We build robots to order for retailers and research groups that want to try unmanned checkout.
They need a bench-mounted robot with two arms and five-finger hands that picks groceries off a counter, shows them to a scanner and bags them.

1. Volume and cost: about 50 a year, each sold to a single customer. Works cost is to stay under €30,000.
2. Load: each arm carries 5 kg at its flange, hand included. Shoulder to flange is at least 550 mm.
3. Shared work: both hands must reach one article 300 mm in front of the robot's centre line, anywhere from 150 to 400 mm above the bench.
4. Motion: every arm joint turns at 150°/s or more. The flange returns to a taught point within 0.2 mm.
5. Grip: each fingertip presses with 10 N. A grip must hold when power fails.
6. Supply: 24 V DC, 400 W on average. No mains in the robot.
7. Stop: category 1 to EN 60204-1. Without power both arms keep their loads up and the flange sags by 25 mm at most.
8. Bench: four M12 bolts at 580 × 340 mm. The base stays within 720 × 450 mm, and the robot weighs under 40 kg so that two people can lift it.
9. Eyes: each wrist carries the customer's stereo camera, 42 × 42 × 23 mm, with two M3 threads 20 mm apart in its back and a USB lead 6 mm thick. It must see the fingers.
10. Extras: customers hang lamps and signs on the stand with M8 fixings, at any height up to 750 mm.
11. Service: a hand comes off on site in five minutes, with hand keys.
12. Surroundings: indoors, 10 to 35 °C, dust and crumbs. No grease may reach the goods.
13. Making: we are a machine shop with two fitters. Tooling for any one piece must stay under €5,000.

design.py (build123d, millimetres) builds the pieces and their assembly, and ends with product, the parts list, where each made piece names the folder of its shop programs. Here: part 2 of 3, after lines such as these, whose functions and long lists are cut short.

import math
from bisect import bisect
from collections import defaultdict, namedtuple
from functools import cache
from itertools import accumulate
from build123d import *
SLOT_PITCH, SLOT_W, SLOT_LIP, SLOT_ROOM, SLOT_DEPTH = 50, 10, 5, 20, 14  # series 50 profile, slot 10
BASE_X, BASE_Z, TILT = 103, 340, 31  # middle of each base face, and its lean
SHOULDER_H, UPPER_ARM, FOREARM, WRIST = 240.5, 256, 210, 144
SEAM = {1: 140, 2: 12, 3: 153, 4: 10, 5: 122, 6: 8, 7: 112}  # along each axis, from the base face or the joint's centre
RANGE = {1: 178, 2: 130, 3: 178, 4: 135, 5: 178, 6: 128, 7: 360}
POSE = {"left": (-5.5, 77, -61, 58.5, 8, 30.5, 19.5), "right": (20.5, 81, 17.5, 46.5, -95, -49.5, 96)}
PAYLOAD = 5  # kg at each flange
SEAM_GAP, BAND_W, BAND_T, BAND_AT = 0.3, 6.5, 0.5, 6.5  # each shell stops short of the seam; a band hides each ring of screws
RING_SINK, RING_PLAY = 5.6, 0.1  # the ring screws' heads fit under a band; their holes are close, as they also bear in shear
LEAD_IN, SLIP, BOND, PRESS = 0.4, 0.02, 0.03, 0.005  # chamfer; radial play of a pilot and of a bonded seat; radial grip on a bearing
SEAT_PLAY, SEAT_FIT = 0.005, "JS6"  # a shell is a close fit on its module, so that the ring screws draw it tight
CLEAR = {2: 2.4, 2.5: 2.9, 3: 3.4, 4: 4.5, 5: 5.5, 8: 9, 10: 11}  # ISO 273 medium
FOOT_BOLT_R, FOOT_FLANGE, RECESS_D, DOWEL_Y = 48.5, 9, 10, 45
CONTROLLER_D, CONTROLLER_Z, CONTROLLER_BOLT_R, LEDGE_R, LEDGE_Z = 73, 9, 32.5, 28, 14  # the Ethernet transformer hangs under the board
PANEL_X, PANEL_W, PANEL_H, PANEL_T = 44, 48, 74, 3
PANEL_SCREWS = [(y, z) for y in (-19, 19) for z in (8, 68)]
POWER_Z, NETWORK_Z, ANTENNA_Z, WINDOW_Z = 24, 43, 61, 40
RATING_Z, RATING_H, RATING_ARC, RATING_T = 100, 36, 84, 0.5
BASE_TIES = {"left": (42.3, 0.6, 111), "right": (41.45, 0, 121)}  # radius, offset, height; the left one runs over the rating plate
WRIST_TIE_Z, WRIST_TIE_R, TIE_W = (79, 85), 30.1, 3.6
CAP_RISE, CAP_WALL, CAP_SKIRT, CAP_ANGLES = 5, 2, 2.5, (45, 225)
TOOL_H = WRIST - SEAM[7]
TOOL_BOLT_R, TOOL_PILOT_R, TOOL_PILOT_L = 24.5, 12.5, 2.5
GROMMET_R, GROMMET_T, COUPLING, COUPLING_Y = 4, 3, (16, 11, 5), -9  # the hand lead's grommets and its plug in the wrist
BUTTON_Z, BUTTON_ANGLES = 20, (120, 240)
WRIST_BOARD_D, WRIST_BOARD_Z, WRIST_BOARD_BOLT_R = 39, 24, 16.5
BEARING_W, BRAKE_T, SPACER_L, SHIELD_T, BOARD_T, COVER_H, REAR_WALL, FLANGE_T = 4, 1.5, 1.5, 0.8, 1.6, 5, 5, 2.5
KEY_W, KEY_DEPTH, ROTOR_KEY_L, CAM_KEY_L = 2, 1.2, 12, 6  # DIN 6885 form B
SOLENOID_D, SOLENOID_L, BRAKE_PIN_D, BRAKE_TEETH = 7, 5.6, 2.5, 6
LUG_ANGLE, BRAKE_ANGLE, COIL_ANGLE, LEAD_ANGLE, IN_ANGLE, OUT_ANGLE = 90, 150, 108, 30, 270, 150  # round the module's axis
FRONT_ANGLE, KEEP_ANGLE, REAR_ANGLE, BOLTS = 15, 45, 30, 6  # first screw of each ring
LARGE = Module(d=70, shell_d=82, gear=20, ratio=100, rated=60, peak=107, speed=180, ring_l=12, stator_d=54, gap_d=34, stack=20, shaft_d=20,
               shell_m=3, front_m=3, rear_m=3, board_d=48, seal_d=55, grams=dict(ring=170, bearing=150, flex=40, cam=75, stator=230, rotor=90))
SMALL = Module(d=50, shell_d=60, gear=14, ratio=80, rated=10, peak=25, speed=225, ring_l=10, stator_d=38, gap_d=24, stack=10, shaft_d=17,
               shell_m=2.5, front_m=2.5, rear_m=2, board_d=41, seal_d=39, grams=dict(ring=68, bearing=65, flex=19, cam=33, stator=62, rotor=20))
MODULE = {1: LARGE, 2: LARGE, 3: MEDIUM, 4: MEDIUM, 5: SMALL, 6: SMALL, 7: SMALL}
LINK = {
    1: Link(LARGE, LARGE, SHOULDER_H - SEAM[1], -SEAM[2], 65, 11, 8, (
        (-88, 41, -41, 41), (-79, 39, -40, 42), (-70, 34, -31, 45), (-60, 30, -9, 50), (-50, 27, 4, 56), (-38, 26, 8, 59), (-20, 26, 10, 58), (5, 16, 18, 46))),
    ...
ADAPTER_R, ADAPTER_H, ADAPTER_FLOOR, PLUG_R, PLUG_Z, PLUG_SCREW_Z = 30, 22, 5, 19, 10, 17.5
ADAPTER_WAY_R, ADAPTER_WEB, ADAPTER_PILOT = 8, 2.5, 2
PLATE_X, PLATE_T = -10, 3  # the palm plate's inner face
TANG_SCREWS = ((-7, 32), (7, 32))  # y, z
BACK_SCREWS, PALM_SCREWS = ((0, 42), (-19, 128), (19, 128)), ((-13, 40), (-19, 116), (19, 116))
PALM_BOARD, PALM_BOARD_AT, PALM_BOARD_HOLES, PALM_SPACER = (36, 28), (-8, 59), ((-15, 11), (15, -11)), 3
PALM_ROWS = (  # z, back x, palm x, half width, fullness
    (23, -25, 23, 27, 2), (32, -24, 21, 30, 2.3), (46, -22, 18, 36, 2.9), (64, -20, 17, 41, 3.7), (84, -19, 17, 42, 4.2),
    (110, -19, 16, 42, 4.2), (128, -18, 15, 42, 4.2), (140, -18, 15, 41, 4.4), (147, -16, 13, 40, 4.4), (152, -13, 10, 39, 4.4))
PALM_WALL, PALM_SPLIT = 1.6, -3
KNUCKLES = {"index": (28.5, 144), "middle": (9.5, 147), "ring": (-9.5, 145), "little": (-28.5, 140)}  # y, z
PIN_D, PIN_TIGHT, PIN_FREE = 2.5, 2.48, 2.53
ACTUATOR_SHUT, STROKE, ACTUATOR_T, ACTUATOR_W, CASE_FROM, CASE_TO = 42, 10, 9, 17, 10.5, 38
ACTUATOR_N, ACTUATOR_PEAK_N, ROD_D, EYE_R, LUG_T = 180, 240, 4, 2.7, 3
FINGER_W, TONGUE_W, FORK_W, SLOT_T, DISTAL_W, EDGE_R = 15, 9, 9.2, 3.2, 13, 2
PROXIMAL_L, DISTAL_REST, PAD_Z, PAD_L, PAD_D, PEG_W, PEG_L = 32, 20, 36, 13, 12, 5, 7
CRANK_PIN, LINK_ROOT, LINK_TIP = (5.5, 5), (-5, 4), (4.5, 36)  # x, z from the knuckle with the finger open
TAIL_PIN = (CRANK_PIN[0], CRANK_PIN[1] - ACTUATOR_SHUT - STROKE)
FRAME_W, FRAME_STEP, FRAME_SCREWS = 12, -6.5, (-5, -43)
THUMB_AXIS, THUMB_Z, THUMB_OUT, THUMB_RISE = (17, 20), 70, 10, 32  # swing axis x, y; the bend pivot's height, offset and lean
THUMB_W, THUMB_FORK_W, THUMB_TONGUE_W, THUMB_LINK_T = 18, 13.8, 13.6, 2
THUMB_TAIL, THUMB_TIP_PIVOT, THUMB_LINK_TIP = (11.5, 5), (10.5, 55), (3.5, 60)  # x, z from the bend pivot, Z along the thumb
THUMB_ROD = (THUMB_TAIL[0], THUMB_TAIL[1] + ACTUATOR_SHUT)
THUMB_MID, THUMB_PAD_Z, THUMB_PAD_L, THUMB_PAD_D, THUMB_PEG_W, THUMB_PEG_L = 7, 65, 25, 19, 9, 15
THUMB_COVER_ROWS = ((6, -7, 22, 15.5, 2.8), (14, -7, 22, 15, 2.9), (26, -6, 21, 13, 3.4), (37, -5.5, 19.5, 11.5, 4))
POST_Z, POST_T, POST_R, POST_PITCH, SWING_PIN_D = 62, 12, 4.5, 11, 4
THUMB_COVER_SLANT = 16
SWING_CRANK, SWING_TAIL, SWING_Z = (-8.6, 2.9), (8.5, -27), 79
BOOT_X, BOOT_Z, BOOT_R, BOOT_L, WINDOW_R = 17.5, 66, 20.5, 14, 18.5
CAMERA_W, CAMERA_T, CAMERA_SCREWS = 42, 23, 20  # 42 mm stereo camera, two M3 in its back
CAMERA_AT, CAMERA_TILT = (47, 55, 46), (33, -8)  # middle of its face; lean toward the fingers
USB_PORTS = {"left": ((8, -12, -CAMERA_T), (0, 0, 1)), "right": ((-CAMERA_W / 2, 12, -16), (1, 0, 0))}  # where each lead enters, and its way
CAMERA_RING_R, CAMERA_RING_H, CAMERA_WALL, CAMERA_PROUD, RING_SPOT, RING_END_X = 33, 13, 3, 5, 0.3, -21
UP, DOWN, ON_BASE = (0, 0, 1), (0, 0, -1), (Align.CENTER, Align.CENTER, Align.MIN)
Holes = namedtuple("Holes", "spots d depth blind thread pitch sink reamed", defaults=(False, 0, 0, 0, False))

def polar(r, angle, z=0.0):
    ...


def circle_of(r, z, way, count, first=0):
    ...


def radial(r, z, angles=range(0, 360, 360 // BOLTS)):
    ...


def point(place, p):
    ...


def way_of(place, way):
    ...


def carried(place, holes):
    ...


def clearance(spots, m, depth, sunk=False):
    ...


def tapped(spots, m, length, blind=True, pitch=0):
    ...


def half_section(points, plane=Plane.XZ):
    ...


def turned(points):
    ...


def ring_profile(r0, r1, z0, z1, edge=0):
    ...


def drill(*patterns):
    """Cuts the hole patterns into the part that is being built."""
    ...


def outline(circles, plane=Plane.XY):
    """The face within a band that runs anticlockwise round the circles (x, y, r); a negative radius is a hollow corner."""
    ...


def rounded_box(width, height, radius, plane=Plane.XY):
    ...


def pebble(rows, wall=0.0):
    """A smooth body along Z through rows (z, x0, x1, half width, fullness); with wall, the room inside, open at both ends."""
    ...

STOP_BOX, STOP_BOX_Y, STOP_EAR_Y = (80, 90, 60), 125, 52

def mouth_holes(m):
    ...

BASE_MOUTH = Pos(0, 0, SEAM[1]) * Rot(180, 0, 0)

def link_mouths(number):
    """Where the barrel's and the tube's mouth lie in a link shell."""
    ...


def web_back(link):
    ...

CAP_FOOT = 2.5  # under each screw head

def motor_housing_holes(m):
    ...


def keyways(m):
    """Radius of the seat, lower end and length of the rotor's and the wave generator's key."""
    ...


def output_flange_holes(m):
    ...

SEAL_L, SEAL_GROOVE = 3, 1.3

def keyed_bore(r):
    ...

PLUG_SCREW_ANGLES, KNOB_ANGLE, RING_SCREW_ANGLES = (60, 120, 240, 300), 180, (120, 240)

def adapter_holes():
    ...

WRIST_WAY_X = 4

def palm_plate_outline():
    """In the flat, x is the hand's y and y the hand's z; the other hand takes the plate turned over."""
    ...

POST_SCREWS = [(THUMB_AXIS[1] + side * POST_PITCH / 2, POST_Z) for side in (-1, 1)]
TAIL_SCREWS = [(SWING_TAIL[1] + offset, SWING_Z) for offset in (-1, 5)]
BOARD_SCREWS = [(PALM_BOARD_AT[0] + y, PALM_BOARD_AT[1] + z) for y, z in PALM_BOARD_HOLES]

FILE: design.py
def palm_plate_holes():
    def spots(places):
        return [((y, z, PLATE_T), DOWN) for y, z in places]

    frames = [(y, z + offset) for y, z in KNUCKLES.values() for offset in FRAME_SCREWS]
    turned_over = [(2 * PALM_BOARD_AT[0] - y, z) for y, z in BOARD_SCREWS]
    return [clearance(spots(TANG_SCREWS + tuple(POST_SCREWS)), 3, PLATE_T), clearance(spots(frames + TAIL_SCREWS), 2.5, PLATE_T),
            tapped(spots([*BACK_SCREWS, *PALM_SCREWS, *BOARD_SCREWS, *turned_over]), 2, PLATE_T, blind=False)]


def make_palm_plate():
    with BuildPart() as part:
        extrude(palm_plate_outline(), PLATE_T)
        drill(*palm_plate_holes())
    return part.part


SHELL_FOOT = 2  # under each shell screw's head


@cache
def palm_half(side):
    """The palm's (1) or the back's (-1) shell of a right hand, with posts that stand on the palm plate."""
    screws, seat = (PALM_SCREWS, PLATE_X) if side > 0 else (BACK_SCREWS, PLATE_X - PLATE_T)
    posts = [Plane((seat, y, z), z_dir=(side, 0, 0)) for y, z in screws]
    with BuildPart() as bosses:
        with Locations(*posts):
            Cylinder(3.2, 40, align=ON_BASE)
        add(pebble(PALM_ROWS, PALM_WALL / 2), mode=Mode.INTERSECT)
    with BuildPart() as part:
        add(pebble(PALM_ROWS))
        if side > 0:
            with Locations(Plane((BOOT_X, THUMB_AXIS[1], BOOT_Z), z_dir=(-1, 0, 0))):
                Cone(BOOT_R, BOOT_R - 0.4, 16, align=ON_BASE)  # the ball of the thumb
        add(pebble(PALM_ROWS, PALM_WALL), mode=Mode.SUBTRACT)
        split(bisect_by=Plane((PALM_SPLIT + 0.1 * side, 0, 0), z_dir=(side, 0, 0)))
        add(bosses.part)
        with Locations(*posts):
            Cylinder(CLEAR[2] / 2, 40, align=ON_BASE, mode=Mode.SUBTRACT)
            with Locations((0, 0, SHELL_FOOT)):
                Cylinder(2.2, 40, align=ON_BASE, mode=Mode.SUBTRACT)
        if side > 0:
            with Locations(Plane((0, THUMB_AXIS[1], BOOT_Z), z_dir=(1, 0, 0))):
                Cylinder(WINDOW_R, 30, align=ON_BASE, mode=Mode.SUBTRACT)
            for y, z in KNUCKLES.values():
                extrude(rounded_box(19.4, 40, 2, Plane((0, y - math.copysign(0.9, y), z + 9.5), (0, 1, 0), (1, 0, 0))), 30, mode=Mode.SUBTRACT)
    return part.part


def handed(shape, side):
    with BuildPart() as part:
        add(shape)
        if side == "left":
            mirror(about=Plane.XZ, mode=Mode.REPLACE)
    return part.part


def make_palm_shell(side):
    return handed(palm_half(1), side)


def make_back_shell(side):
    return handed(palm_half(-1), side)


CAMERA = Pos(CAMERA_AT) * Rot(*CAMERA_TILT, 0)  # z = 0 on its face


@cache
def camera_holder():
    outer, floor = CAMERA_W + 2 * CAMERA_WALL, -CAMERA_T - CAMERA_WALL
    toward = math.degrees(math.atan2(CAMERA_AT[1], CAMERA_AT[0]))
    root = [point(Rot(0, 0, toward), (8, y, z)) for y, z in ((31, 0.5), (-31, 0.5), (-31, CAMERA_RING_H - 0.5), (31, CAMERA_RING_H - 0.5))]
    corner = outer / 2 - 1.5
    head = [point(CAMERA, p) for p in ((-corner, corner - 8, floor + 1), (corner, -corner, floor + 1), (corner, -corner, -CAMERA_PROUD - 1), (-corner, corner - 8, -CAMERA_PROUD - 1))]
    with BuildPart() as part:
        Cylinder(CAMERA_RING_R, CAMERA_RING_H, align=ON_BASE)
        loft([Face(Wire.make_polygon(root)), Face(Wire.make_polygon(head))], ruled=True)
        extrude(rounded_box(outer, outer, 2.5, Plane(CAMERA).offset(floor)), -floor - CAMERA_PROUD)
        extrude(rounded_box(CAMERA_W + 0.5, CAMERA_W + 0.5, 5, Plane(CAMERA).offset(-CAMERA_T)), 40, mode=Mode.SUBTRACT)
        Cylinder(ADAPTER_R + 0.15, 90, mode=Mode.SUBTRACT)
        split(bisect_by=Plane.YZ.offset(RING_END_X))
        with Locations((0, 0, CAMERA_RING_H)):
            Cone(CAMERA_RING_R + 1, CAMERA_RING_R + 7, 25, align=ON_BASE, mode=Mode.SUBTRACT)
        with Locations(*[CAMERA * Pos(x, abs(y), z) for (x, y, z), _ in USB_PORTS.values()]):
            Box(12, 13, 9, mode=Mode.SUBTRACT)  # the USB plug's ways
        drill(carried(CAMERA, clearance([((x * CAMERA_SCREWS / 2, 0, floor), UP) for x in (-1, 1)], 3, CAMERA_WALL)),
              carried(CAMERA, Holes([((x * CAMERA_SCREWS / 2, 0, floor - 0.5), DOWN) for x in (-1, 1)], 7, 20)),
              Holes(radial(CAMERA_RING_R + 14.3, CAMERA_RING_H / 2, RING_SCREW_ANGLES), 6.5, 14 + RING_SPOT),
              clearance(radial(CAMERA_RING_R, CAMERA_RING_H / 2, RING_SCREW_ANGLES), 3, CAMERA_WALL))
    return part.part


def make_camera_bracket(side):
    return handed(camera_holder(), side)


# ---------------------------------------------------------------- fingers and thumb
# A bone is milled from its side view (x, z). slot: its width, and the corners of the web that it leaves;
# steps: (corners of the area, y that is left on the +Y side, on the -Y side); pins: (x, z, diameter).
Bone = namedtuple("Bone", "circles width edge slot steps pins holes", defaults=((),))


def beyond(z, way):
    """The area past the height z."""
    return [(-12, z), (22, z), (22, z + 20 * way), (-12, z + 20 * way)]


def leaned(p, angle):
    c, s = math.cos(math.radians(angle)), math.sin(math.radians(angle))
    return p[0] * c + p[1] * s, p[1] * c - p[0] * s


def foot_screws(places, m, length, blind):
    return [tapped([((PLATE_X, 0, z), (1, 0, 0)) for z in places], m, length, blind)]


DISTAL_PIN = leaned((LINK_TIP[0], LINK_TIP[1] - PROXIMAL_L), -DISTAL_REST)
THUMB_STEP = THUMB_TONGUE_W / 2 - THUMB_LINK_T - 0.1
FINGER_FRAME = Bone(
    [(PLATE_X + 1, -49.5, 1), (*TAIL_PIN, 3.5), (-2, -40, 2), (-4.2, -35, -3.2), (-4.2, -10.4, -3.2), (-2.5, -5.5, 1.5), (0, 0, 4), (*LINK_ROOT, 3.2), (PLATE_X + 1, 0, 1)],
    FRAME_W, 0, (SLOT_T, [(-11, -52), (1, -52), (1, -38), (-3.5, -1.5), (-11, -1.5)]), [(beyond(FRAME_STEP, 1), TONGUE_W / 2, TONGUE_W / 2)],
    [(0, 0, PIN_FREE), (*LINK_ROOT, PIN_TIGHT), (*TAIL_PIN, PIN_TIGHT)], foot_screws(FRAME_SCREWS, 2.5, 4.2, True))
PROXIMAL = Bone(
    [(0, 0, 5.5), (*CRANK_PIN, 4), (15, 15, -8.5), (0, PROXIMAL_L, 6), (-3, 24, 5), (-3, 9, 5.4)],
    FINGER_W, EDGE_R, (FORK_W, [(-10, 9.5), (-6.2, 9.5), (-3.4, 24.5), (-10, 24.5)]), [],
    [(0, 0, PIN_TIGHT), (*CRANK_PIN, PIN_TIGHT), (0, PROXIMAL_L, PIN_TIGHT)])
DISTAL = Bone(
    [(0, 0, 5), (*DISTAL_PIN, 3), (2.5, 14, 3.5), (2.2, PAD_Z - 5, 2.5), (PEG_W / 2 + 3.2, PAD_Z, -3.2), (PEG_W / 2 - 2.2, PAD_Z + PEG_L - 2.2, 2.2),
     (2.2 - PEG_W / 2, PAD_Z + PEG_L - 2.2, 2.2), (-PEG_W / 2 - 3.2, PAD_Z, -3.2), (-2.2, PAD_Z - 5, 2.5), (-2.5, 11, 4)],
    DISTAL_W, EDGE_R, (SLOT_T, [(-8, 6), (8, 10), (8, 45), (-8, 45)]),
    [(beyond(9.5, -1), TONGUE_W / 2, TONGUE_W / 2), (beyond(PAD_Z, 1), PEG_W / 2, PEG_W / 2)], [(0, 0, PIN_FREE), (*DISTAL_PIN, PIN_TIGHT)])
METACARPAL = Bone(
    [(0, 0, 4.5), (12.5, 2, 4.5), (12.5, 46, 4), (*THUMB_TIP_PIVOT, 5.5), (5, 54.5, 4), (0.6, 44, 4), (-11.4, 6, -8)],
    THUMB_W, 1.5, (THUMB_FORK_W, [(-5, 10), (-1.6, 10), (-1.6, 43), (-5, 43)]), [],
    [(0, 0, PIN_TIGHT), (*THUMB_ROD, PIN_TIGHT), (*THUMB_TIP_PIVOT, PIN_TIGHT)])
THUMB_TIP = Bone(
    [(*THUMB_TIP_PIVOT, 4.5), (12, 60.5, 2), (THUMB_MID + THUMB_PEG_W / 2 + 3.2, THUMB_PAD_Z + 0.5, -3.2), (THUMB_MID + THUMB_PEG_W / 2 - 2, THUMB_PAD_Z + THUMB_PEG_L - 2, 2),
     (THUMB_MID - THUMB_PEG_W / 2 + 2, THUMB_PAD_Z + THUMB_PEG_L - 2, 2), (THUMB_MID - THUMB_PEG_W / 2 - 3.2, THUMB_PAD_Z, -3.2), (*THUMB_LINK_TIP, 3)],
    THUMB_TONGUE_W, 0, None,
    [([(-22, 40), (6.5, 40), (9, 90), (-22, 90)], THUMB_STEP, THUMB_TONGUE_W / 2), (beyond(THUMB_PAD_Z, 1), THUMB_PEG_W / 2, THUMB_PEG_W / 2)],
    [(*THUMB_TIP_PIVOT, PIN_FREE), (*THUMB_LINK_TIP, PIN_TIGHT)])
SWING_TAIL_PIN = tuple(a + b for a, b in zip((THUMB_OUT, THUMB_Z), leaned(THUMB_TAIL, 90 - THUMB_RISE)))
FORK_LOW, FORK_HIGH, SWING_TOP = POST_Z - POST_T / 2 - 0.1, POST_Z + POST_T / 2 + 0.1, 74
SWING_BRACKET = Bone(
    [(-3.5, 52, 1), (7, 54, 3), (*SWING_TAIL_PIN, 3.3), (THUMB_OUT, THUMB_Z, 4), (-10.5, SWING_TOP - 1, 1), (-10.5, FORK_HIGH + 1, 1),
     (4.8, FORK_HIGH - 3.2, -3.2), (4.8, FORK_LOW + 3.2, -3.2), (-3.5, FORK_LOW - 1, 1)],
    THUMB_TONGUE_W, 0, (SLOT_T, [(-12, 50), (16, 50), (16, 75), (-12, 75)]), [([(16.5, 50), (30, 50), (30, 76), (16.5, 76)], THUMB_STEP, THUMB_TONGUE_W / 2)],
    [(THUMB_OUT, THUMB_Z, PIN_FREE), (*SWING_TAIL_PIN, PIN_TIGHT)],
    [Holes([((0, 0, SWING_TOP), DOWN)], SWING_PIN_D - 0.02, 23, reamed=True),
     Holes([((SWING_CRANK[0], side * SWING_CRANK[1], SWING_TOP), DOWN) for side in (-1, 1)], PIN_TIGHT, SWING_TOP - FORK_HIGH, reamed=True)])
THUMB_POST = Bone(
    [(PLATE_X + 1, -8, 1), (-2, -7, 2), (6, -POST_R - 6, -6), (THUMB_AXIS[0], 0, POST_R), (6, POST_R + 6, -6), (-2, 7, 2), (PLATE_X + 1, 8, 1)],
    POST_T, 0, None, [], [(THUMB_AXIS[0], 0, SWING_PIN_D + 0.03)], foot_screws((-POST_PITCH / 2, POST_PITCH / 2), 3, 6, True))
TAIL_POST = Bone(
    [(PLATE_X + 1, -3, 1), (SWING_TAIL[0], 0, 3.5), (-3, 6, 2), (PLATE_X + 1, 7, 1)],
    TONGUE_W, 0, (SLOT_T, [(-11, -6), (4, -6), (4, 9), (-11, 9)]), [], [(SWING_TAIL[0], 0, PIN_TIGHT)], foot_screws((-1, 5), 2.5, 4.2, True))


def make_bone(bone):
    with BuildPart() as part:
        extrude(outline(bone.circles, Plane.XZ), bone.width / 2, both=True)
        if bone.edge:
            fillet([edge for face in part.faces().filter_by(Axis.Y) for edge in face.edges()], bone.edge)
        if bone.slot:
            with BuildSketch(Plane.XZ):
                Rectangle(200, 200)
                Polygon(*bone.slot[1], align=None, mode=Mode.SUBTRACT)
            extrude(amount=bone.slot[0] / 2, both=True, mode=Mode.SUBTRACT)
        for area, *left in bone.steps:
            for side, y in zip((1, -1), left):
                if y < bone.width / 2:
                    extrude(half_section(area, Plane.XZ.offset(-side * y)), bone.width, dir=(0, side, 0), mode=Mode.SUBTRACT)
        drill(*[Holes([((x, bone.width / 2, z), (0, -1, 0))], d, bone.width) for x, z, d in bone.pins], *bone.holes)
    return part.part


LINK_EYE_R = 2.6
FINGER_LINK = [(*LINK_ROOT, LINK_EYE_R), (8.2, 8.4, -10), (3.6, 30, 1.7), (*LINK_TIP, LINK_EYE_R), (-8.3, 31.4, -10), (-0.4, 20, 1.7), (-4, 10, 1.7)]
THUMB_LINK = [(*THUMB_TAIL, LINK_EYE_R), (8, 24, 2), (13.5, 44, -8), (*THUMB_LINK_TIP, LINK_EYE_R), (3.4, 42, 2)]


def link_pin_holes(ends, thickness):
    return [Holes([((x, y, thickness), DOWN) for x, y in ends], PIN_FREE, thickness, reamed=True)]


def make_finger_link():
    with BuildPart() as part:
        extrude(outline(FINGER_LINK), LUG_T)
        drill(*link_pin_holes((LINK_ROOT, LINK_TIP), LUG_T))
    return part.part


def make_thumb_link():
    with BuildPart() as part:
        extrude(outline(THUMB_LINK), THUMB_LINK_T)
        drill(*link_pin_holes((THUMB_TAIL, THUMB_LINK_TIP), THUMB_LINK_T))
    return part.part


def tip_pad(d, length, peg_w, peg_l, flat=1.0):
    with BuildPart() as part:
        with BuildSketch(Plane.XZ):
            with BuildLine():
                flank = Line((d / 2, 0), (0.45 * d, length - 0.45 * d))
                Spline(flank @ 1, (0.31 * d, length - 0.13 * d), (0, length), tangents=(flank % 1, (-1, 0)))
                Polyline((0, length), (0, 0), (d / 2, 0))
            make_face()
        revolve(axis=Axis.Z)
        if flat < 1:
            scale(by=(flat, 1, 1))
        Box(peg_w + 0.1, peg_w + 0.1, peg_l + 0.2, align=ON_BASE, mode=Mode.SUBTRACT)
    return part.part


def make_finger_pad():
    return tip_pad(PAD_D, PAD_L, PEG_W, PEG_L, flat=0.75)


def make_thumb_pad():
    return tip_pad(THUMB_PAD_D, THUMB_PAD_L, THUMB_PEG_W, THUMB_PEG_L)


def make_thumb_cover():
    with BuildPart() as part:
        add(pebble(THUMB_COVER_ROWS))
        # inside the boot its root is slanted, to clear the palm at full swing
        split(bisect_by=Plane(Pos(THUMB_MID, 0, THUMB_COVER_ROWS[0][0]) * Rot(0, THUMB_COVER_SLANT, 0)))
        extrude(rounded_box(21.2, THUMB_W + 0.2, 1.5, Plane((THUMB_MID + 0.1, 0, 0))), 40, mode=Mode.SUBTRACT)
    return part.part


BOOT_WALL = 1.2
BOOT_FOLDS = [(BOOT_R - 0.45 * k - 1.2 * (k % 2), 1.2 + k * (BOOT_L - 1.2) / 5) for k in range(6)]  # radius, height


def make_thumb_boot():
    with BuildPart() as part:
        revolve(half_section([(BOOT_R - BOOT_WALL, 0), (BOOT_R, 0), *BOOT_FOLDS, *[(r - BOOT_WALL, z) for r, z in BOOT_FOLDS[::-1]]]), Axis.Z)
    return part.part


# ---------------------------------------------------------------- bought parts
CAP_HEAD = {2: 3.8, 2.5: 4.5, 3: 5.5, 4: 7, 5: 8.5}
BUTTON_HEAD = {2.5: (4.7, 1.4), 3: (5.7, 1.65), 8: (14, 4.4), 10: (17.5, 5.5)}
KEY_SIZE = {"ISO4762": {2: 1.5, 2.5: 2, 3: 2.5, 4: 3, 5: 4}, "ISO7380": {2.5: 1.5, 3: 2, 8: 5, 10: 6}, "ISO10642": {2: 1.3, 2.5: 1.5, 3: 2, 10: 6},
            "ISO14581": {3: 2.4}}


def make_screw(standard, m, length):
    if standard == "ISO4762":
        head = [(m / 2, 0), (CAP_HEAD[m] / 2, 0), (CAP_HEAD[m] / 2, m), (0, m)]
    elif standard == "ISO7380":
        d, h = BUTTON_HEAD[m]
        head = [(m / 2, 0), (d / 2, 0), (d / 2, 0.15 * h), (0.42 * d, 0.55 * h), (0.23 * d, h), (0, h)]
    elif standard == "ISO14581":
        head = [(m / 2, (m - RING_SINK) / 2), (RING_SINK / 2 - 0.05, -0.05), (0, -0.05)]
    else:
        head = [(m / 2, -0.62 * m), (1.12 * m, 0), (0, 0)]
    with BuildPart() as part:
        revolve(half_section([(0, -length), (m / 2, -length), *head]), Axis.Z)
        with BuildSketch(Plane.XY.offset(head[-1][1])):
            RegularPolygon(KEY_SIZE[standard][m] / 2, 6, major_radius=False)
        extrude(amount=-0.42 * m, mode=Mode.SUBTRACT)
    return part.part


def make_pin(d, length):
    return turned([(0, 0), (d / 2, 0, d / 10), (d / 2, length, d / 10), (0, length)])


def make_o_ring(bore):
    return turned(ring_profile(bore / 2, bore / 2 + 1, -0.5, 0.5, 0.3))


def make_inner_ring(r):
    return turned([(r, 0, 0.2), (r + 1, 0), (r + 1, BEARING_W), (r, BEARING_W, 0.2)])


def make_outer_ring(bore_r, r):
    return turned([(bore_r + 1.05, 0), (r, 0, 0.2), (r, BEARING_W, 0.2), (bore_r + 1.05, BEARING_W)])


def make_key(length):
    with BuildPart() as part:
        Box(KEY_W, KEY_W, length, align=(Align.MIN, Align.CENTER, Align.MIN))
    return part.part


def o_ring_groove(m, z, way):
    return [(m.seal_r - 0.7 * way, z), (m.seal_r - 0.7 * way, z + 0.78 * way), (m.seal_r + 0.7 * way, z + 0.78 * way), (m.seal_r + 0.7 * way, z)]


def rigid_ring_holes(m):
    return [tapped(radial(m.r, BAND_AT), m.shell_m, 4.8 + (m is LARGE), blind=False),
            tapped(circle_of(m.front_bolt_r, m.ring_z, DOWN, BOLTS, FRONT_ANGLE), m.front_m, 6.3, blind=False),
            tapped(circle_of(m.keep_bolt_r, m.ring_z, DOWN, 3, KEEP_ANGLE), 2, 4.5, blind=False)]


def make_rigid_ring(m):
    """The gear's circular spline, which is also the outer race of the crossed rollers; it is the output."""
    bore, race = m.flex_r + SLIP, m.race_r + 0.03
    with BuildPart() as part:
        revolve(half_section([(bore, 3), (race, 3), (race, 1.83), (race + 1.53, 0.3), (race, -1.23), (race, -2), (m.r - 0.3, -2), (m.r - 0.3, 0.2), (m.r, 0.5),
                              (m.r, m.ring_z, 0.2), *o_ring_groove(m, m.ring_z, -1), (bore, m.ring_z, 0.2)]), Axis.Z)
        drill(*rigid_ring_holes(m))
    return part.part


def roller_bearing_holes(m):
    return [tapped(radial(m.r, -BAND_AT), m.shell_m, 4.8 + (m is LARGE), blind=False),
            tapped(circle_of(m.rear_bolt_r, m.hat_z, UP, BOLTS, REAR_ANGLE), m.rear_m, 6.3, blind=False)]


def make_roller_bearing(m):
    """The fixed inner ring of the crossed roller bearing, with its rollers and the lip that seals the gap to the rigid ring."""
    bore = m.flex_r + 0.6
    with BuildPart() as part:
        revolve(half_section([(bore, m.hat_z), (m.r, m.hat_z, 0.2), (m.r, -2.4),
                              *[(m.race_r + out, z) for out, z in ((2, -2.4), (2, -2.05), (1, -2.05), (1, -2.4))], (m.race_r, -2.4), (m.race_r, -1.2), (m.race_r + 1.5, 0.3), (m.race_r, 1.8),
                              (m.race_r, 2.6), (bore, 2.6)]), Axis.Z)
        drill(*roller_bearing_holes(m))
    return part.part


def make_flexspline(m):
    outside, inside = m.flex_r - 0.05, m.flex_r - 0.45
    with BuildPart() as part:
        revolve(half_section([(inside, m.hat_z - 0.5), (m.hat_r, m.hat_z - 0.5), (m.hat_r, m.flange_z, 0.2), *o_ring_groove(m, m.flange_z, 1), (m.r - 0.2, m.flange_z),
                              (m.r - 0.2, m.hat_z), (outside, m.hat_z), (outside, m.cam_z), (inside, m.cam_z)]), Axis.Z)
        drill(clearance(circle_of(m.rear_bolt_r, m.hat_z, DOWN, BOLTS, REAR_ANGLE), m.rear_m, 2))
    return part.part


def make_wave_generator(m):
    with BuildPart() as part:
        revolve(half_section([(m.inner_bearing_r - PRESS, m.hub_z + 0.5), (m.shaft_r + 2.5, m.hub_z + 0.5), (m.shaft_r + 2.5, m.cam_z - 6), (m.flex_r - 0.5, m.cam_z - 6),
                              (m.flex_r - 0.5, m.cam_z), (m.inner_bearing_r - PRESS, m.cam_z)]), Axis.Z)
        extrude(Pos(0, 0, m.shaft_top) * keyed_bore(m.cam_seat_r), -10, mode=Mode.SUBTRACT)
    return part.part


def make_stator(m):
    with BuildPart() as part:
        revolve(half_section(ring_profile(m.gap_r + 0.4, m.stator_r, m.stack_z - m.stack, m.stack_z, 0.3)), Axis.Z)
        revolve(half_section(ring_profile(m.gap_r + 1, m.stator_r - 2.3, m.stack_z - m.stack - 2.4, m.stack_z + 2.4, 0.8)), Axis.Z)  # end windings
    return part.part


def make_rotor(m):
    with BuildPart() as part:
        revolve(half_section([(0, m.brake_z), (m.shaft_r + 2.2, m.brake_z), (m.shaft_r + 2.2, m.stack_z - m.stack), (m.gap_r, m.stack_z - m.stack),
                              (m.gap_r, m.stack_z), (m.shaft_r + 0.3, m.stack_z), (m.shaft_r - 0.2, m.stack_z - 0.5), (0, m.stack_z - 0.5)]), Axis.Z)
        extrude(keyed_bore(m.shaft_r + 0.01), m.brake_z - 1, mode=Mode.SUBTRACT)
    return part.part


def make_motor_magnet(m):
    """z = 0 at the rear bearing's inner ring."""
    back = m.magnet_z - m.rear_z + BEARING_W
    return turned([(m.shaft_r + BOND, back), (m.shaft_r + 2.8, back), (m.shaft_r + 2.8, -1.6), (m.shaft_r + 0.9, -1.6), (m.shaft_r + 0.9, 0), (m.shaft_r + BOND, 0)])


def make_output_magnet(m):
    """z = 0 at the inner bearing's inner ring."""
    return turned([(m.tube_r + BOND, -2), (m.shaft_r - 0.5, -2), (m.shaft_r - 0.5, -0.5), (m.tube_r + 0.9, -0.5), (m.tube_r + 0.9, 0), (m.tube_r + BOND, 0)])


def make_solenoid():
    """Its M4 nose, from z = 0, screws into the rear housing and guides the pin."""
    bore = BRAKE_PIN_D / 2 + 0.03
    return turned([(0, -SOLENOID_L), (SOLENOID_D / 2, -SOLENOID_L), (SOLENOID_D / 2, 0), (2, 0), (2, REAR_WALL), (bore, REAR_WALL), (bore, -3), (0, -3)])


def make_brake_pin():
    """Drawn withdrawn, as it stands with the power on."""
    return turned([(0, -3), (BRAKE_PIN_D / 2, -3), (BRAKE_PIN_D / 2, REAR_WALL + 0.9, 0.3), (0, REAR_WALL + 0.9)])


def make_actuator_case():
    """The tail pin lies along Y at the origin; the screw runs along Z, and the motor lies beside it toward -X."""
    with BuildPart() as part:
        with BuildSketch(Plane.XY.offset(CASE_FROM)):
            with Locations(((ACTUATOR_T - ACTUATOR_W) / 2, 0)):
                SlotOverall(ACTUATOR_W, ACTUATOR_T)
        extrude(amount=CASE_TO - CASE_FROM)
        extrude(outline([(0, 0, EYE_R), (0, CASE_FROM + 1, EYE_R)], Plane.XZ), LUG_T / 2, both=True)
        revolve(half_section([(0, CASE_TO - 7 - STROKE), (3.05, CASE_TO - 7 - STROKE), (3.05, CASE_TO - 4), (ROD_D / 2 + 0.03, CASE_TO - 4),
                              (ROD_D / 2 + 0.03, CASE_TO), (0, CASE_TO)]), Axis.Z, mode=Mode.SUBTRACT)
        Cylinder(PIN_FREE / 2, LUG_T, rotation=(90, 0, 0), mode=Mode.SUBTRACT)
    return part.part


def make_actuator_rod():
    """The eye lies at the origin; the lead screw's nut is at the far end."""
    nut = CASE_TO - 7 - STROKE - ACTUATOR_SHUT
    with BuildPart() as part:
        revolve(half_section([(0, nut), (3, nut), (3, nut + 3), (ROD_D / 2, nut + 3), (ROD_D / 2, -1.5), (0, -1.5)]), Axis.Z)
        Cylinder(EYE_R, ROD_D + 0.6, rotation=(90, 0, 0))
        Cylinder(PIN_FREE / 2, 2 * ROD_D, rotation=(90, 0, 0), mode=Mode.SUBTRACT)
    return part.part


def camera_holes():
    return [tapped([((x * CAMERA_SCREWS / 2, 0, -CAMERA_T), UP) for x in (-1, 1)], 3, 4, blind=False)]


def make_camera():
    with BuildPart() as part:
        extrude(rounded_box(CAMERA_W, CAMERA_W, 6), -CAMERA_T)
        fillet(part.edges().group_by(Axis.Z)[-1], 0.8)
        extrude(rounded_box(CAMERA_W - 2.4, CAMERA_W - 2.4, 4.8), -1.5, mode=Mode.SUBTRACT)
        drill(*camera_holes())
    return part.part


def make_camera_window():
    with BuildPart() as part:
        extrude(rounded_box(CAMERA_W - 2.4, CAMERA_W - 2.4, 4.8), -1.5)
        with GridLocations(18, 0, 2, 1):
            Cone(3, 4.5, 1, align=(Align.CENTER, Align.CENTER, Align.MAX), mode=Mode.SUBTRACT)
    return part.part


def make_round_plug():
    """A panel socket, M12 x 1, with its plug screwed on."""
    return turned([(0, -8), (6, -8), (6, 0), (8, 0), (8, 2.5), (6.5, 2.5), (6.5, 5), (7.5, 5, 0.5), (7.5, 19, 0.5), (6.2, 19), (6.2, 22), (7, 22, 0.4), (7, 34, 1.5), (0, 34)])


def make_antenna_socket():
    return turned([(0, -6), (3, -6), (3, 0), (4, 0), (4, 1.5), (3.1, 1.5), (3.1, 9, 0.4), (0, 9)])


def make_button():
    return turned([(0, -9), (4, -9), (4, 0), (5, 0), (5, 1.2, 0.5), (3.4, 1.2), (3.4, 0.7), (2.8, 0.7), (2.8, 1.2), (0, 1.2)])


def make_grommet():
    """z = 0 on the near face of its wall."""
    bore, lip, far = GROMMET_R - 1.5, GROMMET_R + 1.5, GROMMET_T + 1
    return turned([(bore, -1), (lip, -1, 0.5), (lip, 0), (GROMMET_R, 0), (GROMMET_R, GROMMET_T), (lip, GROMMET_T), (lip, far, 0.5), (bore, far)])


def make_coupling():
    with BuildPart() as part:
        Box(*COUPLING, align=ON_BASE)
    return part.part


def make_knob():
    return turned([(0, -16), (1.5, -16), (1.5, 0), (3.3, 0), (3.3, 10, 0.4), (0, 10)])


def make_lever():
    with BuildPart() as part:
        revolve(half_section([(0, -16), (1.5, -16), (1.5, 0), (4, 0), (4, 8, 0.6), (0, 8)]), Axis.Z)
        extrude(outline([(0, 0, 3), (21, 0, 2.5)], Plane.XY.offset(5)), 2.4)
    return part.part


def slot_nut_holes():
    return [tapped([((0, 0, -1), DOWN)], 8, 10, blind=False)]


def make_slot_nut():
    """z = 0 on the column's face; its length lies along Y."""
    half = [(SLOT_W / 2 - 0.2, -1), (SLOT_W / 2 - 0.2, -SLOT_LIP), (SLOT_ROOM / 2 - 0.4, -SLOT_LIP), (SLOT_ROOM / 2 - 0.4, -8.8), (7.4, -11)]
    with BuildPart() as part:
        extrude(half_section(half + [(-x, z) for x, z in half[::-1]]), 10, both=True)
        drill(*slot_nut_holes())
    return part.part


def make_stop_box():
    with BuildPart() as part:
        extrude(rounded_box(*STOP_BOX[:2], 6), STOP_BOX[2])
        extrude(rounded_box(24, 2 * STOP_EAR_Y + 14, 4), 3)
        with GridLocations(0, 2 * STOP_EAR_Y, 1, 2):
            Hole(CLEAR[4] / 2)
    return part.part


def make_stop_button():
    return turned([(0, 0), (11, 0), (11, 14), (20, 14), (20, 26, 5), (0, 26)])


def make_cable_tie(r, width):
    with BuildPart() as part:
        revolve(half_section(ring_profile(r, r + 1, -width / 2, width / 2)), Axis.Z)
        with Locations((r + 2.6, 0, 0)):
            Box(4.6, 6, width + 2)
    return part.part


# ---------------------------------------------------------------- putting it together
PLACES, BODIES = defaultdict(list), defaultdict(list, frame=[])
JOINS, JOINTS, STOPS, LOOPS, COUPLES, DRIVES, TOOLS, BENDS = ([] for _ in range(8))
AXES = {1: "base roll", 2: "shoulder", 3: "upper arm roll", 4: "elbow", 5: "forearm roll", 6: "wrist", 7: "flange roll"}
SHELLS = {1: "Shoulder shell", 2: "Upper arm shell", 3: "Elbow shell", 4: "Forearm shell", 5: "Wrist shell", 6: "Wrist roll shell"}
CAPS = {2: "Shoulder cap", 4: "Elbow cap", 6: "Wrist cap"}
ALONG_Y, WORLD = Rot(90, 0, 0), Location()


def listed(v):
    return [round(c, 6) for c in v]


def put(piece, place, body):
    PLACES[piece].append(place)
    BODIES[body].append(f"{piece}-{len(PLACES[piece])}")
    return BODIES[body][-1]


def step(names, place, way, travel):
    return {"put": [names] if isinstance(names, str) else list(names), "from": listed(way_of(place, way)), "travel": travel}


def grouped(name, steps, place, way, travel):
    return [{"group": name, "steps": steps}, step("@" + name, place, way, travel)]


def screwed(piece, spots, place, body, travel=14):
    """Sets a screw at each (seat, direction); those that lie parallel go in at one step. Socket screws get medium thread locker."""
    ways = defaultdict(list)
    for at, way in spots:
        ways[tuple(listed(-Vector(way)))].append(put(piece, place * Plane(Vector(at), z_dir=-Vector(way)).location, body))
    return [step(names, place, way, travel) for way, names in ways.items()]


def joint(name, on, moves, place, axis, span=None, kind="hinge"):
    JOINTS.append({"name": name, "type": kind, "on": on, "moves": moves, "at": listed(place.position), "axis": listed(way_of(place, axis)),
                   **({"range": list(span)} if span else {})})


def join(how, first, *others):
    JOINS.extend([first, other, how] for other in others)


def bearing(name, place, inner_body, outer_body, shaft, seat):
    inner, outer = put(f"Bearing {name} inner ring", place, inner_body), put(f"Bearing {name} outer ring", place, outer_body)
    join("press", inner, shaft)
    join("press", outer, seat)
    return [inner, outer]


@cache
def arm_frames(side):
    """The base's frame, then each link's, with Z along the stretched arm and the caps toward -Y."""
    out = 1 if side == "left" else -1
    frames = [Pos(out * BASE_X, 0, BASE_Z) * Rot(0, 0, 90 - 90 * out) * Rot(0, TILT, 0)]
    for k, (rise, angle) in enumerate(zip((0, SHOULDER_H, 0, UPPER_ARM, 0, FOREARM, 0), POSE[side])):
        frames.append(frames[-1] * Pos(0, 0, rise) * (Rot(0, angle, 0) if k % 2 else Rot(0, 0, angle)))
    return frames


def module_frames(side, axis):
    """Where a module's fixed side and its output lie."""
    output = arm_frames(side)[axis] * (Pos(0, 0, SEAM[axis]) if axis % 2 else Pos(0, -SEAM[axis], 0) * ALONG_Y)
    return output * Rot(0, 0, POSE[side][axis - 1] * (-1) ** axis), output


def shell_frame(side, number):
    return arm_frames(side)[number] * (Pos(0, 0, SEAM[number] + LINK[number].length) if number % 2 else Rot(180, 0, 0))


def hand_frame(side):
    return arm_frames(side)[7] * Pos(0, 0, WRIST)


def link_name(side, number):
    return f"{side} link {number}" if number else "frame"

def build_module(side, axis):
    m, name, (fixed, output) = MODULE[axis], f"{side} {AXES[axis]}", module_frames(side, axis)
    still, moving, spinning = link_name(side, axis - 1), link_name(side, axis), f"{name} rotor"

    def at(z, frame=fixed):
        return frame * Pos(0, 0, z)

    def from_front(names, travel=30):
        return step(names, fixed, UP, travel)

    def from_rear(names, travel=50):
        return step(names, fixed, DOWN, travel)

    housing, stator, rear, flexspline, rollers = (put(f"{piece} {m.d}", fixed, still) for piece in
                                                  ("Motor housing", "Stator", "Rear housing", "Flexspline", "Crossed roller bearing"))
    shaft, rotor, cam = (put(f"{piece} {m.d}", fixed, spinning) for piece in ("Motor shaft", "Rotor", "Wave generator"))
    ring, flange = (put(f"{piece} {m.d}", output, moving) for piece in ("Rigid ring", "Output flange"))
    rotor_key, cam_key = (put(f"Key 2x2x{length}", fixed * Pos(r - KEY_DEPTH, 0, z), spinning) for r, z, length in keyways(m))
    shield = put(f"Shield plate {m.board_d}", at(m.rear_z), still)
    brake = [put(piece, fixed * Pos(polar(m.pin_r, BRAKE_ANGLE, m.wall_z)), still) for piece in ("Brake solenoid", "Brake pin")]
    motor_magnet = put(f"Motor encoder magnet {m.shaft_d}", at(m.rear_z - BEARING_W), spinning)
    output_magnet = put(f"Output encoder magnet {2 * m.tube_r}", at(m.shaft_end, output), moving)
    for pair in ((stator, housing), (shield, rear), (cam, shaft), (motor_magnet, shaft), (output_magnet, flange)):
        join("glue", *pair)
    steps = [
        {"put": [housing]},
        *grouped(f"{name} seal", [{"put": [put(f"Shaft seal ring {m.shaft_d}", at(m.seal_z), still)]},
                                  from_rear(put(f"O-ring {m.shaft_d + 2}x1", at(m.seal_z + SEAL_L / 2), still), 5)], fixed, DOWN, 50),
        from_rear(bearing(m.bearing, at(m.floor_z), spinning, still, shaft, housing)),
        from_rear(stator),
        *grouped(spinning, [{"put": [shaft]}, step(rotor_key, fixed, (1, 0, 0), 5), from_rear(rotor),
                            from_rear(put(f"Brake disc {m.shaft_d}", at(m.key_z), spinning), 15),
                            from_rear(put(f"Spacer ring {m.shaft_d}", at(m.rear_z), spinning), 15)], fixed, DOWN, 65),
        *grouped(f"{name} rear", [{"put": [rear]}, from_front(bearing(m.bearing, at(m.rear_z - BEARING_W), spinning, still, shaft, rear), 10),
                                  from_front(shield, 5), from_rear(brake, 16)], fixed, DOWN, 15),
        *screwed("Cap screw M2x5", motor_housing_holes(m)[1].spots, fixed, still, 8),
        step(cam_key, fixed, (1, 0, 0), 30),
        from_front(put(f"O-ring {m.seal_d}x1", at(m.flange_z + 0.39), still)),
        from_front([flexspline, rollers, ring, cam]),
        *screwed(f"Cap screw M{m.rear_m}x{10 if m is LARGE else 8}", circle_of(m.rear_bolt_r, m.flange_z - FLANGE_T, UP, BOLTS, REAR_ANGLE), fixed, still, 55),
        from_front(bearing(m.inner_bearing, at(m.shaft_top), moving, spinning, flange, cam), 10),
        from_front(put(f"O-ring {m.seal_d}x1", at(m.ring_z - 0.39, output), moving), 5),
        from_front(flange, 75),
        *screwed("Countersunk screw M2x6", output_flange_holes(m)[1].spots, output, moving, 8),
        from_rear(bearing(m.inner_bearing, at(m.shaft_end), moving, spinning, flange, shaft), 15),
        from_rear([motor_magnet, output_magnet], 15),
        from_rear(put(f"Drive board {m.board_d}", at(m.cover_z), still), 10),
        from_rear(put(f"Rear cover {m.board_d}", at(m.cover_z), still), 10),
        *screwed("Cap screw M2x10", circle_of(m.lug_r, m.back_z, UP, 3, LUG_ANGLE), fixed, still)]
    way, angle = UP if axis % 2 else DOWN, POSE[side][axis - 1]
    joint(name, still, moving, fixed, way, (-RANGE[axis] - angle, RANGE[axis] - angle))  # the controller's limits; there is no hard stop
    joint(spinning, still, spinning, at(m.stack_z), way)
    # with the flexspline held, the motor turns ratio + 1 times for each turn of the rigid ring, the same way round
    COUPLES.append({"follows": spinning, "drive": name, "ratio": m.ratio + 1, "between": [cam, ring], "unit": True})
    DRIVES.append({"joint": name, "by": [stator, rotor], "rated": m.rated, "peak": m.peak, "speed": m.speed, "brake": True})
    return f"{name} module", steps, fixed


def close_mouth(m, mouth, body):
    """The ring of screws through a shell's mouth, and the band over it."""
    return [*screwed(f"Countersunk screw M{m.shell_m}x{10 if m is LARGE else 8}", mouth_holes(m).spots, mouth, body, 12),
            {"put": [put(f"Band {round(2 * m.shell_r)}", mouth * Pos(0, 0, BAND_AT), body)], "in_place": "opened"}]  # it is stretched over


def seat_tolerances():
    """How closely each module's seat is bored."""
    seats = {"Base housing": [(BASE_MOUTH, LARGE)], "Tool flange": [(WORLD, SMALL)],
             **{SHELLS[number]: zip(link_mouths(number), (link.bend, link.roll)) for number, link in LINK.items()}}
    return {piece: {"features": [{"at": listed(point(mouth, (m.seat_r, 0, BAND_AT / 2))), "size": SEAT_FIT} for mouth, m in mouths]} for piece, mouths in seats.items()}


def grommet(place, body):
    return {"put": [put("Grommet", place, body)], "in_place": "opened"}  # it is folded, and springs open in its hole


def tied(piece, place, body, limb):
    tie = put(piece, place, body)
    join("tie", tie, limb)  # it also goes round the camera's lead
    return {"put": [tie], "in_place": "tied"}


PANEL = Plane((PANEL_X, 0, 0), (0, 1, 0), (1, 0, 0)).location


def build_base(side):
    base, (_, tie_x, tie_z) = arm_frames(side)[0], BASE_TIES[side]
    panel, housing = base * PANEL, put("Base housing", base, "frame")
    plate = put("Rating plate", base * Pos(0, 0, RATING_Z) * Rot(0, 0, -RATING_ARC / 2), "frame")
    dowel = put("Dowel 4x10", base * Pos(0, DOWEL_Y, -6), "frame")
    join("glue", plate, housing)
    join("press", dowel, f"Wedge-{len(PLACES['Base housing'])}")
    sockets = [put(piece, panel * Pos(0, z, PANEL_T), "frame") for piece, z in (("Power connector", POWER_Z), ("Network connector", NETWORK_Z), ("Antenna socket", ANTENNA_Z))]
    steps = [{"put": [housing]}, step(plate, base, (1, 0, 0), 30),
             step(put("Connector panel", panel, "frame"), panel, UP, 10),
             *screwed("Button screw M3x8", [((y, z, PANEL_T), DOWN) for y, z in PANEL_SCREWS], panel, "frame"),
             step(sockets, panel, UP, 15), tied(f"{side.capitalize()} base cable tie", base * Pos(tie_x, 0, tie_z) * Rot(0, 0, -55), "frame", housing),
             step(put("Controller board", base * Pos(0, 0, CONTROLLER_Z - BOARD_T), "frame"), base, DOWN, 15),
             *screwed("Button screw M3x6", circle_of(CONTROLLER_BOLT_R, CONTROLLER_Z - BOARD_T, UP, 3, 60), base, "frame")]
    return [step(dowel, base, UP, 15), *grouped(f"{side} base", steps, base, UP, 40),
            *screwed("Cap screw M5x20", circle_of(FOOT_BOLT_R, FOOT_FLANGE, DOWN, 4, 45), base, "frame", 160)]


def build_arm(side):
    steps = build_base(side)
    for axis, m in MODULE.items():
        (fixed, output), body = module_frames(side, axis), link_name(side, axis)
        steps += grouped(*build_module(side, axis), UP, 75) + close_mouth(m, fixed * Rot(180, 0, 0), link_name(side, axis - 1))
        if axis < 7:
            steps.append(step(put(SHELLS[axis], shell_frame(side, axis), body), output, UP, 90))
        else:
            board = output * Pos(0, 0, WRIST_BOARD_Z) * Rot(180, 0, 0)
            steps += grouped(f"{side} tool flange", [
                {"put": [put("Tool flange", output, body)]}, grommet(output * Pos(0, 0, TOOL_H - TOOL_PILOT_L - GROMMET_T), body),
                step(put("Wrist board", board, body), board, UP, 30),
                *screwed("Cap screw M2x5", circle_of(WRIST_BOARD_BOLT_R, BOARD_T, DOWN, 2), board, body, 35),
                *screwed("Guiding button", radial(m.shell_r, BUTTON_Z, BUTTON_ANGLES), output, body)], output, UP, 25)
            TOOLS.append({"on": f"Tool flange-{len(PLACES['Tool flange'])}", "at": listed(hand_frame(side).position), "payload_kg": PAYLOAD})
        if axis % 2:
            steps += close_mouth(m, output, body)
        else:
            web = output * Pos(0, 0, web_back(LINK[axis]))
            steps += [*screwed(f"Cap screw M{m.front_m}x12", circle_of(m.front_bolt_r, 0, DOWN, BOLTS, FRONT_ANGLE), web, body, 25),
                      step(put(CAPS[axis], web, body), web, UP, 20),
                      *screwed("Cap screw M2x6", [(polar(m.cap_bolt_r, angle, CAP_FOOT), DOWN) for angle in CAP_ANGLES], web, body, 20)]
    limb = f"{SHELLS[6]}-{len(PLACES[SHELLS[6]])}"
    return steps + [tied("Wrist cable tie", arm_frames(side)[6] * Pos(0, 0, z) * Rot(0, 0, 90), link_name(side, 6), limb) for z in WRIST_TIE_Z] + build_hand(side)


def on_pin(frame, pin):
    return frame * Pos(pin[0], 0, pin[1])


def pinned(place, length, body, holder, shift=0):
    pin = put(f"Pin 2.5x{length}", place * Pos(0, length / 2 + shift, 0) * ALONG_Y, body)
    join("press", pin, holder)
    return step(pin, place, (0, 1, 0), 22)


def loop(first, second, place, axis=(0, 1, 0)):
    LOOPS.append({"between": [first, second], "at": listed(place.position), "axis": listed(way_of(place, axis))})


def actuator(name, tail, length, on, pushes, speed):
    """A linear actuator from its tail pin along Z, as long as it stands between its pins."""
    eye, span = tail * Pos(0, 0, length), (ACTUATOR_SHUT - length, ACTUATOR_SHUT + STROKE - length)
    parts = [put("Actuator case", tail, f"{name} case"), put("Actuator rod", eye, f"{name} rod")]
    joint(f"{name} tail", on, f"{name} case", tail, (0, 1, 0))
    joint(name, f"{name} case", f"{name} rod", tail * Pos(0, 0, CASE_TO), UP, span, "slide")
    loop(f"{name} rod", pushes, eye)
    STOPS.extend({"joint": name, "at": end, "between": parts} for end in span)
    DRIVES.append({"joint": name, "by": parts, "rated": ACTUATOR_N, "peak": ACTUATOR_PEAK_N, "speed": speed, "brake": True})  # a self-locking screw
    return parts


def build_finger(name, knuckle, palm):
    inner, outer, coupler = f"{name} proximal", f"{name} distal", f"{name} link"
    middle = knuckle * Pos(0, 0, PROXIMAL_L) * Rot(0, DISTAL_REST, 0)
    frame, proximal, distal = put("Finger frame", knuckle, palm), put("Finger proximal phalanx", knuckle, inner), put("Finger distal phalanx", middle, outer)
    pad = put("Finger pad", middle * Pos(0, 0, PAD_Z), outer)
    join("glue", pad, distal)
    joint(f"{name} knuckle", palm, inner, knuckle, (0, 1, 0))
    joint(f"{name} middle joint", inner, outer, middle, (0, 1, 0))
    joint(coupler, palm, coupler, on_pin(knuckle, LINK_ROOT), (0, 1, 0))
    loop(coupler, outer, on_pin(knuckle, LINK_TIP))
    return [{"put": [frame]},
            step(put("Finger link", knuckle * Pos(0, LUG_T / 2, 0) * ALONG_Y, coupler), knuckle, UP, 15), pinned(on_pin(knuckle, LINK_ROOT), 8, palm, frame),
            step(actuator(name, on_pin(knuckle, TAIL_PIN), ACTUATOR_SHUT + STROKE, palm, inner, 15), knuckle, (1, 0, 0), 20),
            pinned(on_pin(knuckle, TAIL_PIN), FRAME_W, palm, frame),
            step(distal, middle, UP, 20), pinned(on_pin(knuckle, LINK_TIP), 8, outer, distal),
            step(proximal, knuckle, (-1, 0, 0), 25), *[pinned(on_pin(knuckle, pin), 14, inner, proximal) for pin in PROXIMAL.pins],
            step(pad, middle, UP, 15)]


def build_thumb(side, hand, out, palm):
    name = f"{side} thumb"
    swing, inner, outer, coupler = (f"{name} {part}" for part in ("bracket", "metacarpal", "tip", "link"))
    upright = hand * Pos(THUMB_AXIS[0], out * THUMB_AXIS[1], 0)
    root = thumb_frame(side)
    post = put("Thumb post", hand * Pos(0, out * THUMB_AXIS[1], POST_Z) * Rot(-90 * out, 0, 0), palm)
    bracket, metacarpal, tip = put("Thumb swing bracket", upright, swing), put("Thumb metacarpal", root, inner), put("Thumb distal phalanx", root, outer)
    swing_pin = put("Pin 4x22", upright * Pos(0, 0, SWING_TOP - 22.5), swing)
    crank = upright * Pos(SWING_CRANK[0], out * SWING_CRANK[1], SWING_Z)
    crank_pin = put("Pin 2.5x14", crank * Pos(0, 0, FORK_HIGH + 0.2 - SWING_Z), swing)
    cover, pad = put("Thumb cover", root, inner), put("Thumb pad", root * Pos(THUMB_MID, 0, THUMB_PAD_Z), outer)
    join("press", bracket, swing_pin, crank_pin)
    join("glue", cover, metacarpal)
    join("glue", pad, tip)
    # each drive has its whole stroke; in the outer third of the swing the controller limits the bend, as the cover meets the palm
    joint(f"{name} pivot", palm, swing, upright * Pos(0, 0, POST_Z), (0, 0, out))
    joint(f"{name} root", swing, inner, root, (0, -1, 0))
    joint(f"{name} tip joint", inner, outer, on_pin(root, THUMB_TIP_PIVOT), (0, -1, 0))
    joint(coupler, swing, coupler, on_pin(root, THUMB_TAIL) * Pos(0, THUMB_STEP + 1, 0), (0, 1, 0))
    loop(coupler, outer, on_pin(root, THUMB_LINK_TIP) * Pos(0, THUMB_STEP + 1, 0))
    thumb = [{"put": [bracket]}, step(crank_pin, hand, UP, 15), step(post, hand, (-1, 0, 0), 25), step(swing_pin, hand, DOWN, 30),
             step(actuator(f"{name} bend", on_pin(root, THUMB_TAIL), ACTUATOR_SHUT, swing, inner, 15), root, UP, 15),
             pinned(on_pin(root, THUMB_TAIL), 12, swing, bracket, 0.7),
             step(put("Thumb link", root * Pos(0, THUMB_TONGUE_W / 2, 0) * ALONG_Y, coupler), root, (0, 1, 0), 10),
             *grouped(outer, [{"put": [tip]}, pinned(on_pin(root, THUMB_LINK_TIP), 12, outer, tip, 0.7)], root, (0, -1, 0), 20),
             step(metacarpal, root, (-1, 0, 1), 50), *[pinned(on_pin(root, pin), 18, inner, metacarpal) for pin in METACARPAL.pins]]
    pressing = [cover, metacarpal, bracket, BODIES[swing][-1], *BODIES[coupler], *BODIES[f"{name} bend case"]]
    BENDS.extend([f"Thumb boot-{len(PLACES['Thumb cover'])}", copy] for copy in pressing)
    tail = point(hand, (SWING_TAIL[0], out * SWING_TAIL[1], SWING_Z))
    reach = crank.position - tail
    tail_frame = Plane(tail, reach.cross(way_of(hand, (0, 0, out))), reach).location
    tail_post = put("Actuator post", hand * Pos(0, out * SWING_TAIL[1], SWING_Z) * Rot(-90 * out, 0, 0), palm)
    drive = [{"put": [tail_post]}, step(actuator(f"{name} swing", tail_frame, round(reach.length, 3), palm, swing, 15), tail_frame, UP, 15),
             pinned(tail_frame, 8, palm, tail_post)]
    return grouped(name, thumb, hand, (1, 0, 0), 30), grouped(f"{name} drive", drive, hand, UP, 80), [step(cover, root, UP, 80), step(pad, root, UP, 20)]


def build_hand(side):
    hand, palm, out = hand_frame(side), link_name(side, 7), 1 if side == "right" else -1
    title, back = side.capitalize(), PLATE_X - PLATE_T

    def from_back(piece, places, x=back):
        return screwed(piece, [((x, out * y, z), (1, 0, 0)) for y, z in places], hand, palm, 20)

    plate = hand * Plane((back if out > 0 else PLATE_X, 0, 0), (0, out, 0), (out, 0, 0)).location
    board = palm_board_frame(side)
    thumb, thumb_drive, thumb_skin = build_thumb(side, hand, out, palm)
    steps = [{"put": [put("Wrist plug", hand, palm)]}, grommet(hand * Pos(WRIST_WAY_X, 0, ADAPTER_H), palm),
             step(put("Palm plate", plate, palm), hand, (-1, 0, 0), 20), *from_back("Button screw M3x8", TANG_SCREWS),
             step([put("Board spacer", board * Pos(x, y, -PALM_SPACER), palm) for x, y in PALM_BOARD_HOLES], board, UP, 40),
             step(put("Palm board", board, palm), board, UP, 40), *screwed("Cap screw M2x8", [((x, y, BOARD_T), DOWN) for x, y in PALM_BOARD_HOLES], board, palm),
             *thumb, *from_back("Button screw M3x8", POST_SCREWS), *thumb_drive, *from_back("Button screw M2.5x6", TAIL_SCREWS)]
    for finger, (y, z) in KNUCKLES.items():
        name = f"{side} {finger} finger"
        steps += grouped(name, build_finger(name, hand * Pos(0, out * y, z), palm), hand, UP, 70)
        steps += from_back("Button screw M2.5x6", [(y, z + offset) for offset in FRAME_SCREWS])
    shell = put(f"{title} palm shell", hand, palm)
    boot = put("Thumb boot", hand * Plane((BOOT_X, out * THUMB_AXIS[1], BOOT_Z), z_dir=(1, 0, 0)).location, palm)
    join("glue", boot, shell)
    along_thumb = [listed(way_of(hand, move)) for move in ((18, 0, 0), (100, 0, 62))]
    steps += [step(put(f"{title} back shell", hand, palm), hand, (-1, 0, 0), 30), *from_back("Cap screw M2x5", BACK_SCREWS, back - SHELL_FOOT),
              {"put": [shell], "path": along_thumb},
              *screwed("Cap screw M2x5", [((PLATE_X + SHELL_FOOT, out * y, z), (-1, 0, 0)) for y, z in PALM_SCREWS], hand, palm, 40),
              step(boot, hand, (5, 0, 3), 120), *thumb_skin]
    camera = camera_frame(side)
    holder = [{"put": [put(f"{title} camera bracket", hand, palm)]}, step([put("Wrist camera", camera, palm), put("Camera window", camera, palm)], camera, UP, 30),
              *screwed("Button screw M3x6", [((x * CAMERA_SCREWS / 2, 0, -CAMERA_T - CAMERA_WALL), UP) for x in (-1, 1)], camera, palm)]
    holes = adapter_holes()  # of the four holes for the hand, the one under the camera stays empty
    _, upper, (seat, inward), lower = holes[1].spots[::out]
    dowel = put("Dowel 4x10", hand * Pos(TOOL_BOLT_R, 0, -6), palm)
    join("press", dowel, TOOLS[-1]["on"])
    return [step(dowel, hand, UP, 10), step(put("Hand adapter", hand, palm), hand, UP, 10), *screwed("Cap screw M4x12", circle_of(TOOL_BOLT_R, ADAPTER_FLOOR, DOWN, 6, 30), hand, palm, 35),
            *grouped(f"{side} camera", holder, hand, UP, 40),
            *screwed("Button screw M3x8", radial(CAMERA_RING_R - RING_SPOT, CAMERA_RING_H / 2, RING_SCREW_ANGLES), hand, palm),
            step(put("Hand lead plug", hand * Pos(0, COUPLING_Y, ADAPTER_WEB), palm), hand, UP, 25),
            *grouped(f"{side} hand", steps, hand, UP, 80),
            *screwed("Countersunk screw M3x16", (upper, lower), hand, palm, 20),
            step(put("Wrist clamp lever", hand * Plane(seat, UP, -inward).location, palm), hand, -inward, 20),
            *screwed("Wrist lock screw", holes[2].spots, hand, palm, 20)]


def thumb_frame(side):
    return hand_frame(side) * Pos(THUMB_AXIS[0] + THUMB_OUT, THUMB_AXIS[1] * (1 if side == "right" else -1), THUMB_Z) * Rot(0, 90 - THUMB_RISE, 0)


def palm_board_frame(side):
    y, z = PALM_BOARD_AT
    return hand_frame(side) * Plane((PLATE_X + PALM_SPACER, y if side == "right" else -y, z), (0, 1, 0), (1, 0, 0)).location


def camera_frame(side):
    out = 1 if side == "right" else -1
    return hand_frame(side) * Pos(CAMERA_AT[0], out * CAMERA_AT[1], CAMERA_AT[2]) * Rot(out * CAMERA_TILT[0], CAMERA_TILT[1], 0)
